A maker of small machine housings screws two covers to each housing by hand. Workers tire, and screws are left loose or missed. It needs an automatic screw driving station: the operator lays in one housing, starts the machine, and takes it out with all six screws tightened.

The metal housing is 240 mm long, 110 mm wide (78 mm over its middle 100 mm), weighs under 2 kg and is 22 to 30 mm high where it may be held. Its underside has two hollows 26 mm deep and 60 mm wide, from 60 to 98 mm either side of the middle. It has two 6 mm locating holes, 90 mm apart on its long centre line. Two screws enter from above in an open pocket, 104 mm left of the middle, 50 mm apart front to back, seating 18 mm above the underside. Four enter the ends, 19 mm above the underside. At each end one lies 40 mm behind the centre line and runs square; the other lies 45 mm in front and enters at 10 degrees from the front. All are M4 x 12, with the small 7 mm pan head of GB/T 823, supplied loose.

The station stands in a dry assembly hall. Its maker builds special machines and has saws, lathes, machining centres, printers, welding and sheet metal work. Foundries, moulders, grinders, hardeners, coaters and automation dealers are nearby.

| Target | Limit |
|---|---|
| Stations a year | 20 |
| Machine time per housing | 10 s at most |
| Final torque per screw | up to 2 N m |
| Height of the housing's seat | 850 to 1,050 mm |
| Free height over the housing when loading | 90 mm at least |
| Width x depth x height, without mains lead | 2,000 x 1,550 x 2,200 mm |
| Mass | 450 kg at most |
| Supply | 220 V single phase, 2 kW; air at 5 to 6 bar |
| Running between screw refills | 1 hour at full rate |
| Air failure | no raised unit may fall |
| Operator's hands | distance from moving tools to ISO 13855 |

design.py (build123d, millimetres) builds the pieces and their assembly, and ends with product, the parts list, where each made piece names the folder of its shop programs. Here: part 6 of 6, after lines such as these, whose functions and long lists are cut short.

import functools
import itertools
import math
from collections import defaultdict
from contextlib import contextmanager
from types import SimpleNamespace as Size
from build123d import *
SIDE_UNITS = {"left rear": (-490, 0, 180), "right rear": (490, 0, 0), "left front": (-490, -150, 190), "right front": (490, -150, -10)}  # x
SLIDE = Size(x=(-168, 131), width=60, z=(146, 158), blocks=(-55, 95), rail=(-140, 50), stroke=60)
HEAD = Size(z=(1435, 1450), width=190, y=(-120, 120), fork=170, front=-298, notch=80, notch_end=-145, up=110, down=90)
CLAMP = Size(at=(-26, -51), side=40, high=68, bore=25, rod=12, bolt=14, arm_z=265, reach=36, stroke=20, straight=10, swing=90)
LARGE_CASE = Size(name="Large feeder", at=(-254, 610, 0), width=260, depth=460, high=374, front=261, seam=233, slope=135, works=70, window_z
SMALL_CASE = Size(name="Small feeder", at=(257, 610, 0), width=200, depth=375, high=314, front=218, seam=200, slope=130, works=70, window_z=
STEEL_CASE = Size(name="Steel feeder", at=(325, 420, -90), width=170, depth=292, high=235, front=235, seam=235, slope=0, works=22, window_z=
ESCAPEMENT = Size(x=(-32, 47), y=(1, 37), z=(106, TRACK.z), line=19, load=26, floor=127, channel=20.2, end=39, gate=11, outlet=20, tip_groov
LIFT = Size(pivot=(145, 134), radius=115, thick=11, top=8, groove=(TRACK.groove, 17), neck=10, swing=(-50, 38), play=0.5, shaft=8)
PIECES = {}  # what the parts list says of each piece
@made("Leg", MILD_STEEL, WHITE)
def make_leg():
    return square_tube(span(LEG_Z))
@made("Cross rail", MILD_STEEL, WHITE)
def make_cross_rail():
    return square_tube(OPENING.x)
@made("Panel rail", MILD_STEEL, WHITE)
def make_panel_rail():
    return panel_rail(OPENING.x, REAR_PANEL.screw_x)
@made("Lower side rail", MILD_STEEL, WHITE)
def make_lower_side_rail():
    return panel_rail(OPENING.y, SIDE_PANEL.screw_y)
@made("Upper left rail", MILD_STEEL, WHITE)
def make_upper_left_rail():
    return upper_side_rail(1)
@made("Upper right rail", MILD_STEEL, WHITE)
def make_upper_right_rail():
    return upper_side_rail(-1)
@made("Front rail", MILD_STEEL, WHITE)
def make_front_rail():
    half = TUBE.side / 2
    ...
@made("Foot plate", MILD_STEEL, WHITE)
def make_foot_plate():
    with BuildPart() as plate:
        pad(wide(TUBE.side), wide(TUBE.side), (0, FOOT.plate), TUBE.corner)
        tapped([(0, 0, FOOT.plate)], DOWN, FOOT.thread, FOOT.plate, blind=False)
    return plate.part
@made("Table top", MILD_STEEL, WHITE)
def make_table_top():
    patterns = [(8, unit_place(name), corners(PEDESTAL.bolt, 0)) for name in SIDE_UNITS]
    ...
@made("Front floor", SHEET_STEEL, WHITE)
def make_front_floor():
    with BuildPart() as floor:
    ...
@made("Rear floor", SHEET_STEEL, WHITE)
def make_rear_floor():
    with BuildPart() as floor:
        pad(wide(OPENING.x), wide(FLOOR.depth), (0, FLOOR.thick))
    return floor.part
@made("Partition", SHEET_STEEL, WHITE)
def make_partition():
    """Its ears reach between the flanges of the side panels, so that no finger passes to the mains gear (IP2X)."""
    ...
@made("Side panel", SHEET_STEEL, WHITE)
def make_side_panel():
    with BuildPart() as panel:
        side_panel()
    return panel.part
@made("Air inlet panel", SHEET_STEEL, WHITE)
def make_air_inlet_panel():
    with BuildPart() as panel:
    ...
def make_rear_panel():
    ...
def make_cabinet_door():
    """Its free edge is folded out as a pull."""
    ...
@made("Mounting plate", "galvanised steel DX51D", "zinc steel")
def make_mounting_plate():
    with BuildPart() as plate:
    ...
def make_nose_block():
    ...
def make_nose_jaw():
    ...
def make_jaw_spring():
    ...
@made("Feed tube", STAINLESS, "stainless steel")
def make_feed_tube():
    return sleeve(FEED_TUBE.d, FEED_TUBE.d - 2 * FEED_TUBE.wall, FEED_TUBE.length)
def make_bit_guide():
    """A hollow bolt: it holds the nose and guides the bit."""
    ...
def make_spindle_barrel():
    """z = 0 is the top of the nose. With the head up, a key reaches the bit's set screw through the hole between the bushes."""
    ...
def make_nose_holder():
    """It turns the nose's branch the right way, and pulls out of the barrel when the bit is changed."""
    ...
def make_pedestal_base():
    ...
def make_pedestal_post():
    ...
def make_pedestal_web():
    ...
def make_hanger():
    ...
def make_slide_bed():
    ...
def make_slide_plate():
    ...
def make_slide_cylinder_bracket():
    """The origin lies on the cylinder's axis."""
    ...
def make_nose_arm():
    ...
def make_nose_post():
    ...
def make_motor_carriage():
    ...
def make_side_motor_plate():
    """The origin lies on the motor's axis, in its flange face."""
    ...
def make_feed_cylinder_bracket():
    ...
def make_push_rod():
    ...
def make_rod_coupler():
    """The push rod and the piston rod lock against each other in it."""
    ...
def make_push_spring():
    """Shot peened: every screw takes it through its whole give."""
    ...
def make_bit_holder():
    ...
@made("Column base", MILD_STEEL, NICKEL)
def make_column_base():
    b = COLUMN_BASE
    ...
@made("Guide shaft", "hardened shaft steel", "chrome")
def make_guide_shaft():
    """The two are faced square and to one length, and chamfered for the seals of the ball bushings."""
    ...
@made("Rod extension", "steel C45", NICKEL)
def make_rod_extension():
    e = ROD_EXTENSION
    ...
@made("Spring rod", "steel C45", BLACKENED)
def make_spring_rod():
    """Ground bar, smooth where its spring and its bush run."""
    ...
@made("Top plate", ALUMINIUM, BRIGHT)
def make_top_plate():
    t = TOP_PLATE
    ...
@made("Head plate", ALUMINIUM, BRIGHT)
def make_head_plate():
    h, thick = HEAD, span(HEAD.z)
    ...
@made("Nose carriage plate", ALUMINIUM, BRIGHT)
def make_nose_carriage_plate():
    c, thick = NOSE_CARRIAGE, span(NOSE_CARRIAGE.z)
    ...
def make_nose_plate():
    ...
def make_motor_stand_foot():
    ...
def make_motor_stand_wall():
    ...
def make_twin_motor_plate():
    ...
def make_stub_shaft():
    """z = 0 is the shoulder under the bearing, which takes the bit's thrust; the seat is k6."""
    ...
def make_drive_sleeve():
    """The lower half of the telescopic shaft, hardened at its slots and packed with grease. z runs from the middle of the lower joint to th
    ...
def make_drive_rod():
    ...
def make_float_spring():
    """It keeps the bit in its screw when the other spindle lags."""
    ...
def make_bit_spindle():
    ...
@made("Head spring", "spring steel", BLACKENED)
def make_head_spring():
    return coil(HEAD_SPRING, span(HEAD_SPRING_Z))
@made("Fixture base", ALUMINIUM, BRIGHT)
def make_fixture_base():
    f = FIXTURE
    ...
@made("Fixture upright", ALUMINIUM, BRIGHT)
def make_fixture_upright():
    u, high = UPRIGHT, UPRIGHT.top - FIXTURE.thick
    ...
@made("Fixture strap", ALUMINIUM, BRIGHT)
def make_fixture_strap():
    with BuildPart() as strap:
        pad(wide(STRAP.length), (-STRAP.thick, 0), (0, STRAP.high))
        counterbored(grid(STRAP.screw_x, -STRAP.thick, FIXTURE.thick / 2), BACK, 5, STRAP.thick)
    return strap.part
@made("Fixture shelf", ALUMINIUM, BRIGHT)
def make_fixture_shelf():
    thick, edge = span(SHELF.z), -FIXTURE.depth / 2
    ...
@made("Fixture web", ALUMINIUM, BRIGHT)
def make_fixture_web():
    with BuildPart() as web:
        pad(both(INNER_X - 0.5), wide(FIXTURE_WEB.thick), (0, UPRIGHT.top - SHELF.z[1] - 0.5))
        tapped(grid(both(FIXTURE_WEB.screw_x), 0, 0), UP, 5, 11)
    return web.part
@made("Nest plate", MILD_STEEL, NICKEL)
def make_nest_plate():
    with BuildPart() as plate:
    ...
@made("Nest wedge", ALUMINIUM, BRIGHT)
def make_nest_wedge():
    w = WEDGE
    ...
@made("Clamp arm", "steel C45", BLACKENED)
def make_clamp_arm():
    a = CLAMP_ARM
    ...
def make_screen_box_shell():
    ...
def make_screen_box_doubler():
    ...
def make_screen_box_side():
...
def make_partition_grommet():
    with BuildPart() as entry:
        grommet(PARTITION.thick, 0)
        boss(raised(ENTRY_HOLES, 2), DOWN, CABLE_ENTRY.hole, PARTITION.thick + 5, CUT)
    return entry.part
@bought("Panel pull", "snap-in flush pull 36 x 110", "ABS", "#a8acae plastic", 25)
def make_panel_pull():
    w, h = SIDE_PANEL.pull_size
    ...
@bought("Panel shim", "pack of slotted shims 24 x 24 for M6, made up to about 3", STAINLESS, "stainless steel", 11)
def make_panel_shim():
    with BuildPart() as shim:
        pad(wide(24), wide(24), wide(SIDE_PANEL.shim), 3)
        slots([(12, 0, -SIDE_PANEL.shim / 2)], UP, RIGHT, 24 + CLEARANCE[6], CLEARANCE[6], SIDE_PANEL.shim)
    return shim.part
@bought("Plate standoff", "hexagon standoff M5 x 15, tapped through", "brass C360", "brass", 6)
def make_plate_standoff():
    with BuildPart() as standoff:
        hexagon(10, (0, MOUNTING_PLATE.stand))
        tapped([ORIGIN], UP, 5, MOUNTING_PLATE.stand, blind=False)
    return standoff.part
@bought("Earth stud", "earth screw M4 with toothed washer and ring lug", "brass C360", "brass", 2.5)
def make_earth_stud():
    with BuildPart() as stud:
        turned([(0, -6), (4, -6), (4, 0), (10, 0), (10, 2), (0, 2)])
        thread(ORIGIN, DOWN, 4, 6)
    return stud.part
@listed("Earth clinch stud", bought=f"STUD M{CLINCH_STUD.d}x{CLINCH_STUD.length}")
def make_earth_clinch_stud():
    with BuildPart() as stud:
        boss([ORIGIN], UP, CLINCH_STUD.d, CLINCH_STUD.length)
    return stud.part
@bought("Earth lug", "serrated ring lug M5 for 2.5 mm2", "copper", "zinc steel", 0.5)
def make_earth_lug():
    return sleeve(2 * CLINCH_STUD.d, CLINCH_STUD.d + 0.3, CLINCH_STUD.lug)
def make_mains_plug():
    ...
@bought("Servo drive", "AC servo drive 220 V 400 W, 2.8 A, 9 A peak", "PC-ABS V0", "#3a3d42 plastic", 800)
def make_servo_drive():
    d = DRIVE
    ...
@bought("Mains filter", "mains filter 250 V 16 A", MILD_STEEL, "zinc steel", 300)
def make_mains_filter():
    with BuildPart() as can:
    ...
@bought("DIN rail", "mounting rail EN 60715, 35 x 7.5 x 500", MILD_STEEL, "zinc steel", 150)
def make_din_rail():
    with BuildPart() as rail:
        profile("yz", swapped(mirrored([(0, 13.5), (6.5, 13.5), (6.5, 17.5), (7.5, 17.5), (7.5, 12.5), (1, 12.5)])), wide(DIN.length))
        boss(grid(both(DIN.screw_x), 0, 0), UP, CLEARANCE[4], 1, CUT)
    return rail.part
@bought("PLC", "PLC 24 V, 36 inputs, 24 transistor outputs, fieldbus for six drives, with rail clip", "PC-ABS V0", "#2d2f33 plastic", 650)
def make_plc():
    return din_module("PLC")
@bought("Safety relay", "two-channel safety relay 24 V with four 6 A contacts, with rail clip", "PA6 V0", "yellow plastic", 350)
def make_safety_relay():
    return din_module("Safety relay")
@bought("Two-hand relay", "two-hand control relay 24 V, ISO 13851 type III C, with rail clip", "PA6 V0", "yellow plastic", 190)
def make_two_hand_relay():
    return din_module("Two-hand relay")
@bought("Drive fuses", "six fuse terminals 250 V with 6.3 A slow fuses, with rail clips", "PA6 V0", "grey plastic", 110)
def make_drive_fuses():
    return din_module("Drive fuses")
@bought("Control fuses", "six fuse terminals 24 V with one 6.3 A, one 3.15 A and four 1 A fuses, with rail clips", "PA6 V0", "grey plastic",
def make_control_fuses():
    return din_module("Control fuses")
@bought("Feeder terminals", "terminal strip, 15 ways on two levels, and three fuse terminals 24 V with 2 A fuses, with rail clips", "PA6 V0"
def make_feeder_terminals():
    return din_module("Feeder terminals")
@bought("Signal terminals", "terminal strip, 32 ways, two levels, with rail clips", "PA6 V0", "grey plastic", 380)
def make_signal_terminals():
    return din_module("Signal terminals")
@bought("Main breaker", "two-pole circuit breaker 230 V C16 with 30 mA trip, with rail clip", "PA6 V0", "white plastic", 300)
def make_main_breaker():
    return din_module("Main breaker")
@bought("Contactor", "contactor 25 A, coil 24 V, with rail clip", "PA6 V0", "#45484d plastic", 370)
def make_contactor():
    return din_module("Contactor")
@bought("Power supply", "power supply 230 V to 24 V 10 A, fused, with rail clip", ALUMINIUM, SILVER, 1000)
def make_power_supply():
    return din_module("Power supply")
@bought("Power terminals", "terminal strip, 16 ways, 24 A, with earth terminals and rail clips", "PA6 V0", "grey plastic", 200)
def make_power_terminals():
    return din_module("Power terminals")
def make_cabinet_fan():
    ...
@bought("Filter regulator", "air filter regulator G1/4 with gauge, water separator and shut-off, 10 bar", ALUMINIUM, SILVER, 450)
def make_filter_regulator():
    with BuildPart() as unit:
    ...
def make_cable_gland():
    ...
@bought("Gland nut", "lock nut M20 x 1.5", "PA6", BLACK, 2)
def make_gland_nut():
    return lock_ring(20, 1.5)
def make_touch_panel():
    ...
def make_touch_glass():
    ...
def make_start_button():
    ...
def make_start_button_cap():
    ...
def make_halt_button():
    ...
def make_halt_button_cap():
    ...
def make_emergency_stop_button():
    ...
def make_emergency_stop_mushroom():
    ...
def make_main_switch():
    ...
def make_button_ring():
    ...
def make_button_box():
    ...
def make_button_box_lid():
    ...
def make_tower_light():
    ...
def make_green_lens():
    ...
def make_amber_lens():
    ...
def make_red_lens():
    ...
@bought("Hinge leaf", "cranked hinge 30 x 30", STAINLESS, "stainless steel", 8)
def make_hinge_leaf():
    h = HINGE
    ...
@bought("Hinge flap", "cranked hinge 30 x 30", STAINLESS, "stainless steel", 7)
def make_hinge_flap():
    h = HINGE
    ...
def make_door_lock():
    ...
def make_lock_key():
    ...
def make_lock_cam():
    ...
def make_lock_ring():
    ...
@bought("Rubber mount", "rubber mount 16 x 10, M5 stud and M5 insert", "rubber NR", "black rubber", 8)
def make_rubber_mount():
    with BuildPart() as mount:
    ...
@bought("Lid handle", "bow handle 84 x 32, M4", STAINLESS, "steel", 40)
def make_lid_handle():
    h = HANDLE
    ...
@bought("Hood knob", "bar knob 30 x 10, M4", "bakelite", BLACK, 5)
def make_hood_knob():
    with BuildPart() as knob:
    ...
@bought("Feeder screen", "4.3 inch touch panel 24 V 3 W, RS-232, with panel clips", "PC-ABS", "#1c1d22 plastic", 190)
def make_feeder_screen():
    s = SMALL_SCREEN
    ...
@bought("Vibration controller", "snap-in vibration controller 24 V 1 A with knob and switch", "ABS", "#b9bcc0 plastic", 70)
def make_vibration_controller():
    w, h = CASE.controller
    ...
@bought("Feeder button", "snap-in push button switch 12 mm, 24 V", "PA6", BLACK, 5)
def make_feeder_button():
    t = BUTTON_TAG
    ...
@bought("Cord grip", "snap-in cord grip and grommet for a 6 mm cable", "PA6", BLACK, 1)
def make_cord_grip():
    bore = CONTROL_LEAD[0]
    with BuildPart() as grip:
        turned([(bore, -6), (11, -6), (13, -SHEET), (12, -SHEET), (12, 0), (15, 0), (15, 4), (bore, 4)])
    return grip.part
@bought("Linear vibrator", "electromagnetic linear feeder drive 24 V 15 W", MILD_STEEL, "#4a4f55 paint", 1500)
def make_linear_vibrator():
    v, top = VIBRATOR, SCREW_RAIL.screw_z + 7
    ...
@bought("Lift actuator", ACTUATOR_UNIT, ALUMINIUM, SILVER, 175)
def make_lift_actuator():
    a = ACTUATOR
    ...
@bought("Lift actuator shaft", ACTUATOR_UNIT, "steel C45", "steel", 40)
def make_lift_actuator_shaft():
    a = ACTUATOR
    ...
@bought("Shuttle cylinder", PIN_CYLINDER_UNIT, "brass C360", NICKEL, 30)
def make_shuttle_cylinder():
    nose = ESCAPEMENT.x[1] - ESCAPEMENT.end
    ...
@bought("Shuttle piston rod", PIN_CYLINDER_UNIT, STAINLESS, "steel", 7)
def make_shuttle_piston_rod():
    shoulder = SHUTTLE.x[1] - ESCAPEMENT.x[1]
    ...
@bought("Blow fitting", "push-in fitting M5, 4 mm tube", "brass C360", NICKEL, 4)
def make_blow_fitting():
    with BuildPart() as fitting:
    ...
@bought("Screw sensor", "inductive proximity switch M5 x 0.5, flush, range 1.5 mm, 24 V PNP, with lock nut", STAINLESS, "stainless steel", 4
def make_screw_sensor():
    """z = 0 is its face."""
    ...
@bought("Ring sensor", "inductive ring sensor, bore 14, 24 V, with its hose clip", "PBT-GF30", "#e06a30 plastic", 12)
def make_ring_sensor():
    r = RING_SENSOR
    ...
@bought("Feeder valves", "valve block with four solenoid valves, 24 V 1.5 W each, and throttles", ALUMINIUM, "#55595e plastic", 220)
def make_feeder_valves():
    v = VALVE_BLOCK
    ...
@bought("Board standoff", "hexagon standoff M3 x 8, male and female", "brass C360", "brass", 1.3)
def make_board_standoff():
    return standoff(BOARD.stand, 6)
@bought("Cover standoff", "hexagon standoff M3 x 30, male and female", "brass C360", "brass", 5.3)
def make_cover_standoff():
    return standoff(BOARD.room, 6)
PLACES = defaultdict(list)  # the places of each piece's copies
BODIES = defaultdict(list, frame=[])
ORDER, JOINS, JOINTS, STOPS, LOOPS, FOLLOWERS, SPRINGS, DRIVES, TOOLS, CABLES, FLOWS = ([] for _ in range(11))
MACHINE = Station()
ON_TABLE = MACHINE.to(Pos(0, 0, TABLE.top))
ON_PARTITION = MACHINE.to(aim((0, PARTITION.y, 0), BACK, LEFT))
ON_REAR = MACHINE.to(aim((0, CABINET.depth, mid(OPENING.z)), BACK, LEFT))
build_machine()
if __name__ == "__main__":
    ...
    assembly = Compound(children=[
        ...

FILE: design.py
        *[place * make_head_cylinder_front_cap() for place in PLACES["Head cylinder front cap"]],  # Head cylinder front cap
        *[place * make_head_cylinder_rear_cap() for place in PLACES["Head cylinder rear cap"]],  # Head cylinder rear cap
        *[place * make_head_piston_rod() for place in PLACES["Head piston rod"]],  # Head piston rod
        *[place * make_head_check_valve() for place in PLACES["Head check valve"]],  # Head check valve
        *[place * make_head_speed_valve() for place in PLACES["Head speed valve"]],  # Head speed valve
        *[place * make_tie_rod_switch() for place in PLACES["Tie rod switch"]],  # Tie rod switch
        *[place * make_nose_plate() for place in PLACES["Nose plate"]],  # Nose plate
        *[place * make_spindle_barrel() for place in PLACES["Spindle barrel"]],  # Spindle barrel
        *[place * make_spindle_bush() for place in PLACES["Spindle bush"]],  # Spindle bush
        *[place * make_nose_holder() for place in PLACES["Nose holder"]],  # Nose holder
        *[place * make_nose_block() for place in PLACES["Nose block"]],  # Nose block
        *[place * make_jaw_spring() for place in PLACES["Jaw spring"]],  # Jaw spring
        *[place * make_nose_jaw() for place in PLACES["Nose jaw"]],  # Nose jaw
        *[place * make_spring_pin() for place in PLACES["Spring pin"]],  # Spring pin
        *[place * make_barrel_nut() for place in PLACES["Barrel nut"]],  # Barrel nut
        *[place * make_motor_stand_foot() for place in PLACES["Motor stand foot"]],  # Motor stand foot
        *[place * make_motor_stand_wall() for place in PLACES["Motor stand wall"]],  # Motor stand wall
        *[place * make_twin_motor_plate() for place in PLACES["Twin motor plate"]],  # Twin motor plate
        *[place * make_bearing_outer_ring() for place in PLACES["Bearing outer ring"]],  # Bearing outer ring
        *[place * make_bearing_inner_ring() for place in PLACES["Bearing inner ring"]],  # Bearing inner ring
        *[place * make_stub_shaft() for place in PLACES["Stub shaft"]],  # Stub shaft
        *[place * make_cardan_yoke() for place in PLACES["Cardan yoke"]],  # Cardan yoke
        *[place * make_cardan_cross() for place in PLACES["Cardan cross"]],  # Cardan cross
        *[place * make_drive_rod() for place in PLACES["Drive rod"]],  # Drive rod
        *[place * make_float_spring() for place in PLACES["Float spring"]],  # Float spring
        *[place * make_drive_sleeve() for place in PLACES["Drive sleeve"]],  # Drive sleeve
        *[place * make_hardened_pin() for place in PLACES["Hardened pin"]],  # Hardened pin
        *[place * make_bit_spindle() for place in PLACES["Bit spindle"]],  # Bit spindle
        *[place * make_short_driver_bit() for place in PLACES["Short driver bit"]],  # Short driver bit
        *[place * make_disc_coupling() for place in PLACES["Disc coupling"]],  # Disc coupling
        *[place * make_servo_motor() for place in PLACES["Servo motor"]],  # Servo motor
        *[place * make_servo_encoder_cap() for place in PLACES["Servo encoder cap"]],  # Servo encoder cap
        *[place * make_servo_rotor() for place in PLACES["Servo rotor"]],  # Servo rotor
        *[place * make_pedestal_web() for place in PLACES["Pedestal web"]],  # Pedestal web
        *[place * make_pedestal_post() for place in PLACES["Pedestal post"]],  # Pedestal post
        *[place * make_hanger() for place in PLACES["Hanger"]],  # Hanger
        *[place * make_pedestal_base() for place in PLACES["Pedestal base"]],  # Pedestal base
        *[place * make_slide_bed() for place in PLACES["Slide bed"]],  # Slide bed
        *[place * make_slide_rail() for place in PLACES["Slide rail"]],  # Slide rail
        *[place * make_slide_block() for place in PLACES["Slide block"]],  # Slide block
        *[place * make_slide_plate() for place in PLACES["Slide plate"]],  # Slide plate
        *[place * make_feed_rail() for place in PLACES["Feed rail"]],  # Feed rail
        *[place * make_feed_block() for place in PLACES["Feed block"]],  # Feed block
        *[place * make_slide_cylinder_bracket() for place in PLACES["Slide cylinder bracket"]],  # Slide cylinder bracket
        *[place * make_slide_cylinder() for place in PLACES["Slide cylinder"]],  # Slide cylinder
        *[place * make_slide_piston_rod() for place in PLACES["Slide piston rod"]],  # Slide piston rod
        *[place * make_slide_rod_cap() for place in PLACES["Slide rod cap"]],  # Slide rod cap
        *[place * make_cylinder_tie() for place in PLACES["Cylinder tie"]],  # Cylinder tie
        *[place * make_motor_carriage() for place in PLACES["Motor carriage"]],  # Motor carriage
        *[place * make_push_spring() for place in PLACES["Push spring"]],  # Push spring
        *[place * make_push_rod() for place in PLACES["Push rod"]],  # Push rod
        *[place * make_rod_coupler() for place in PLACES["Rod coupler"]],  # Rod coupler
        *[place * make_lock_nut() for place in PLACES["Lock nut"]],  # Lock nut
        *[place * make_feed_cylinder_bracket() for place in PLACES["Feed cylinder bracket"]],  # Feed cylinder bracket
        *[place * make_cylinder_nut() for place in PLACES["Cylinder nut"]],  # Cylinder nut
        *[place * make_feed_cylinder() for place in PLACES["Feed cylinder"]],  # Feed cylinder
        *[place * make_feed_piston_rod() for place in PLACES["Feed piston rod"]],  # Feed piston rod
        *[place * make_band_switch() for place in PLACES["Band switch"]],  # Band switch
        *[place * make_side_motor_plate() for place in PLACES["Side motor plate"]],  # Side motor plate
        *[place * make_motor_tie() for place in PLACES["Motor tie"]],  # Motor tie
        *[place * make_bit_holder() for place in PLACES["Bit holder"]],  # Bit holder
        *[place * make_long_driver_bit() for place in PLACES["Long driver bit"]],  # Long driver bit
        *[place * make_nose_arm() for place in PLACES["Nose arm"]],  # Nose arm
        *[place * make_nose_post() for place in PLACES["Nose post"]],  # Nose post

        *[place * make_bit_guide() for place in PLACES["Bit guide"]],  # Bit guide
        *[place * make_guide_bush() for place in PLACES["Guide bush"]],  # Guide bush
        *[place * make_post_collar() for place in PLACES["Post collar"]],  # Post collar
        *[place * make_screen_post() for place in PLACES["Screen post"]],  # Screen post
        *[place * make_screen_box_shell() for place in PLACES["Screen box shell"]],  # Screen box shell
        *[place * make_screen_box_side() for place in PLACES["Screen box side"]],  # Screen box side
        *[place * make_screen_box_back() for place in PLACES["Screen box back"]],  # Screen box back
        *[place * make_screen_box_doubler() for place in PLACES["Screen box doubler"]],  # Screen box doubler
        *[place * make_touch_panel() for place in PLACES["Touch panel"]],  # Touch panel
        *[place * make_touch_glass() for place in PLACES["Touch glass"]],  # Touch glass
        *[place * make_start_button() for place in PLACES["Start button"]],  # Start button
        *[place * make_start_button_cap() for place in PLACES["Start button cap"]],  # Start button cap
        *[place * make_button_ring() for place in PLACES["Button ring"]],  # Button ring
        *[place * make_halt_button() for place in PLACES["Halt button"]],  # Halt button
        *[place * make_halt_button_cap() for place in PLACES["Halt button cap"]],  # Halt button cap
        *[place * make_tower_light() for place in PLACES["Tower light"]],  # Tower light
        *[place * make_green_lens() for place in PLACES["Green lens"]],  # Green lens
        *[place * make_amber_lens() for place in PLACES["Amber lens"]],  # Amber lens
        *[place * make_red_lens() for place in PLACES["Red lens"]],  # Red lens
        *[place * make_screen_box_door() for place in PLACES["Screen box door"]],  # Screen box door
        *[place * make_door_lock() for place in PLACES["Door lock"]],  # Door lock
        *[place * make_lock_key() for place in PLACES["Lock key"]],  # Lock key
        *[place * make_lock_ring() for place in PLACES["Lock ring"]],  # Lock ring
        *[place * make_lock_cam() for place in PLACES["Lock cam"]],  # Lock cam
        *[place * make_button_box() for place in PLACES["Button box"]],  # Button box
        *[place * make_button_box_lid() for place in PLACES["Button box lid"]],  # Button box lid
        *[place * make_emergency_stop_button() for place in PLACES["Emergency stop button"]],  # Emergency stop button
        *[place * make_emergency_stop_mushroom() for place in PLACES["Emergency stop mushroom"]],  # Emergency stop mushroom
        *[place * make_mast_foot() for place in PLACES["Mast foot"]],  # Mast foot
        *[place * make_cable_mast() for place in PLACES["Cable mast"]],  # Cable mast
        *[place * make_cable_wrap() for place in PLACES["Cable wrap"]],  # Cable wrap
        *[place * make_cable_tie() for place in PLACES["Cable tie"]],  # Cable tie
        *[place * make_rear_panel() for place in PLACES["Rear panel"]],  # Rear panel
        *[place * make_cabinet_fan() for place in PLACES["Cabinet fan"]],  # Cabinet fan
        *[place * make_main_switch() for place in PLACES["Main switch"]],  # Main switch
        *[place * make_cable_gland() for place in PLACES["Cable gland"]],  # Cable gland
        *[place * make_cabinet_door() for place in PLACES["Cabinet door"]],  # Cabinet door
        *[place * make_lead_plug() for place in PLACES["Lead plug"]],  # Lead plug
        *[place * make_mains_plug() for place in PLACES["Mains plug"]],  # Mains plug
        *[place * make_button_screw(3, 5) for place in PLACES["Button screw M3x5"]],  # Button screw M3x5
        *[place * make_button_screw(3, 6) for place in PLACES["Button screw M3x6"]],  # Button screw M3x6
        *[place * make_button_screw(3, 8) for place in PLACES["Button screw M3x8"]],  # Button screw M3x8
        *[place * make_button_screw(4, 16) for place in PLACES["Button screw M4x16"]],  # Button screw M4x16
        *[place * make_button_screw(4, 8) for place in PLACES["Button screw M4x8"]],  # Button screw M4x8
        *[place * make_button_screw(5, 8) for place in PLACES["Button screw M5x8"]],  # Button screw M5x8
        *[place * make_button_screw(6, 12) for place in PLACES["Button screw M6x12"]],  # Button screw M6x12
        *[place * make_button_screw(6, 16) for place in PLACES["Button screw M6x16"]],  # Button screw M6x16
        *[place * make_cap_screw(10, 40) for place in PLACES["Cap screw M10x40"]],  # Cap screw M10x40
        *[place * make_cap_screw(3, 10) for place in PLACES["Cap screw M3x10"]],  # Cap screw M3x10
        *[place * make_cap_screw(3, 12) for place in PLACES["Cap screw M3x12"]],  # Cap screw M3x12
        *[place * make_cap_screw(3, 16) for place in PLACES["Cap screw M3x16"]],  # Cap screw M3x16
        *[place * make_cap_screw(4, 12) for place in PLACES["Cap screw M4x12"]],  # Cap screw M4x12
        *[place * make_cap_screw(4, 16) for place in PLACES["Cap screw M4x16"]],  # Cap screw M4x16
        *[place * make_cap_screw(4, 20) for place in PLACES["Cap screw M4x20"]],  # Cap screw M4x20
        *[place * make_cap_screw(4, 30) for place in PLACES["Cap screw M4x30"]],  # Cap screw M4x30
        *[place * make_cap_screw(5, 12) for place in PLACES["Cap screw M5x12"]],  # Cap screw M5x12
        *[place * make_cap_screw(5, 16) for place in PLACES["Cap screw M5x16"]],  # Cap screw M5x16
        *[place * make_cap_screw(5, 20) for place in PLACES["Cap screw M5x20"]],  # Cap screw M5x20
        *[place * make_cap_screw(5, 30) for place in PLACES["Cap screw M5x30"]],  # Cap screw M5x30
        *[place * make_cap_screw(5, 35) for place in PLACES["Cap screw M5x35"]],  # Cap screw M5x35
        *[place * make_cap_screw(5, 40) for place in PLACES["Cap screw M5x40"]],  # Cap screw M5x40
        *[place * make_cap_screw(6, 20) for place in PLACES["Cap screw M6x20"]],  # Cap screw M6x20
        *[place * make_cap_screw(6, 25) for place in PLACES["Cap screw M6x25"]],  # Cap screw M6x25
        *[place * make_cap_screw(6, 30) for place in PLACES["Cap screw M6x30"]],  # Cap screw M6x30
        *[place * make_cap_screw(8, 12) for place in PLACES["Cap screw M8x12"]],  # Cap screw M8x12
        *[place * make_cap_screw(8, 25) for place in PLACES["Cap screw M8x25"]],  # Cap screw M8x25
        *[place * make_cap_screw(8, 30) for place in PLACES["Cap screw M8x30"]],  # Cap screw M8x30
        *[place * make_clinch_nut(3) for place in PLACES["Clinch nut M3"]],  # Clinch nut M3
        *[place * make_clinch_nut(4) for place in PLACES["Clinch nut M4"]],  # Clinch nut M4
        *[place * make_nut(12) for place in PLACES["Nut M12"]],  # Nut M12
        *[place * make_nut(4) for place in PLACES["Nut M4"]],  # Nut M4
        *[place * make_nut(5) for place in PLACES["Nut M5"]],  # Nut M5
        *[place * make_pin(3, 16) for place in PLACES["Pin 3x16"]],  # Pin 3x16
        *[place * make_pin(6, 16) for place in PLACES["Pin 6x16"]],  # Pin 6x16
        *[place * make_pin(6, 24) for place in PLACES["Pin 6x24"]],  # Pin 6x24
        *[place * make_pin(6, 30) for place in PLACES["Pin 6x30"]],  # Pin 6x30
        *[place * make_set_screw(4, 3) for place in PLACES["Set screw M4x3"]],  # Set screw M4x3
        *[place * make_set_screw(4, 4) for place in PLACES["Set screw M4x4"]],  # Set screw M4x4
        *[place * make_set_screw(5, 12) for place in PLACES["Set screw M5x12"]],  # Set screw M5x12
        *[place * make_washer(12) for place in PLACES["Washer M12"]],  # Washer M12
        *[place * make_washer(6) for place in PLACES["Washer M6"]],  # Washer M6
    ])

    side_slides = {f"{name} slide": SLIDE.stroke for name in SIDE_UNITS}
    side_feeds = {f"{name} feed": 90 for name in SIDE_UNITS}
    spindles = [drive["joint"] for drive in DRIVES if drive["joint"].endswith("spindle")]
    feeders = [case.name.lower() for case in (LARGE_CASE, SMALL_CASE, STEEL_CASE)]
    shuttles = [f"{name} shuttle" for name in feeders]
    clamps = ("front clamp", "rear clamp")
    product = {
        "name": "Six-spindle automatic screw driving station",
        "yearly": 20,
        "pieces": PIECES,
        "bodies": BODIES,
        # Set screws, rail screws, rod ends, noses and the screws of the feeders' works, covers and hinges go in with medium thread locker, which joins doesn't list
        "joins": JOINS,
        "joints": JOINTS,  # feet, shaft collars, stroke nuts and reed switches are set once and locked, and have no joints
        "stops": STOPS,
        "loops": LOOPS,
        "followers": FOLLOWERS,
        "springs": SPRINGS,
        # Both start buttons go to the two-hand relay: a working stroke has current only while both are held.
        "drives": DRIVES,
        "tools": TOOLS,
        # 220 V, 16 A: mains cord, main switch, power terminals, main breaker, filter; from there to the power supply (1.2 A), and through the contactor and a 6.3 A fuse each to the drives.
        # Earth goes to its own stud on the frame, the mounting plate, each panel and the door.
        # One servo drive for each spindle, with a 4 x 0.75 mm2 power lead (2.8 A a phase, 9 A peak) and a screened encoder lead. At 1500 rpm and rated torque each gives 200 W and takes 1.8 A from the mains. The spindles have no brakes.
        # 24 V, 10 A, from the power supply by the control fuses: feeders (6.3 A, then 2 A each), relays, contactor and twelve valve coils (3.15 A), PLC, sensors with tower light, touch panel and fan (1 A each).
        # Inputs of the PLC, by the signal terminals: twenty reed switches, the part sensor, the pressure switch and the halt button. The drives take their orders over the PLC's bus.
        # Each feeder's lead has six cores: 24 V, 0 V, a request for each nose, ready and fault. Its board switches four valves and the vibrator, talks to its screen by RS-232,
        # and reads four sensors: rail full, notch loaded, and a screw passed in each hose. To serve one nose alone, it runs the vibrator only while that nose's notch is at the rail.
        # The emergency stop button opens the safety relay, which drops the contactor, the dump valve, the feeders' 24 V, the two-hand relay and the PLC's outputs.
        # Air, 5 bar: filter regulator, tank, dump valve, then manifold and feeders; the dump valve shuts the tank off and vents all behind it.
        # Valves: head (5/3, vented in the middle, so that its check valve shuts), two left slides, two left feeds, clamps, two right slides, two right feeds.
        "cables": CABLES,
        "order": ORDER,
        "show": [
            {"move": side_slides, "seconds": 0.7},
            {"move": {"head": HEAD.down, **side_feeds, **dict.fromkeys(spindles, 1440), **{f"{name} lift": LIFT.swing[0] for name in feeders}}, "seconds": 1.5},
            {"move": {"head": -HEAD.up, **dict.fromkeys([*side_slides, *side_feeds], 0), **dict.fromkeys(clamps, CLAMP.straight)}, "seconds": 1.2},
            {"move": {**dict.fromkeys(clamps, CLAMP.stroke), **{f"{name} lift": LIFT.swing[1] for name in feeders}, **dict.fromkeys(shuttles, ESCAPEMENT.outlet)}, "seconds": 1.7, "steady": True},
            {"move": {**dict.fromkeys(clamps, CLAMP.straight), **dict.fromkeys(shuttles, 0)}, "seconds": 1.7, "steady": True},
            {"move": dict.fromkeys(clamps, 0), "seconds": 0.3},
        ],
        # Of each pair, one piece comes to assembly without dowel holes. The two are lined up and screwed fast, and it is drilled and reamed through the other.
        "tolerances": {"together": [["Table top", "Fixture base"], ["Table top", "Column base"], ["Table top", "Pedestal base"], ["Fixture upright", "Nest plate"],
                                    ["Slide plate", "Nose arm"], ["Nose plate", "Nose carriage plate"], ["Head plate", "Motor stand foot"]]},
        "carries": [{"on": ["Nest plate-1"], "newtons": 700}],  # the workpiece, both clamps and the upper bits at 6 bar
        "spec": {"grams": 360000, "volts": 220, "watts": 2000, "flows": FLOWS},
    }
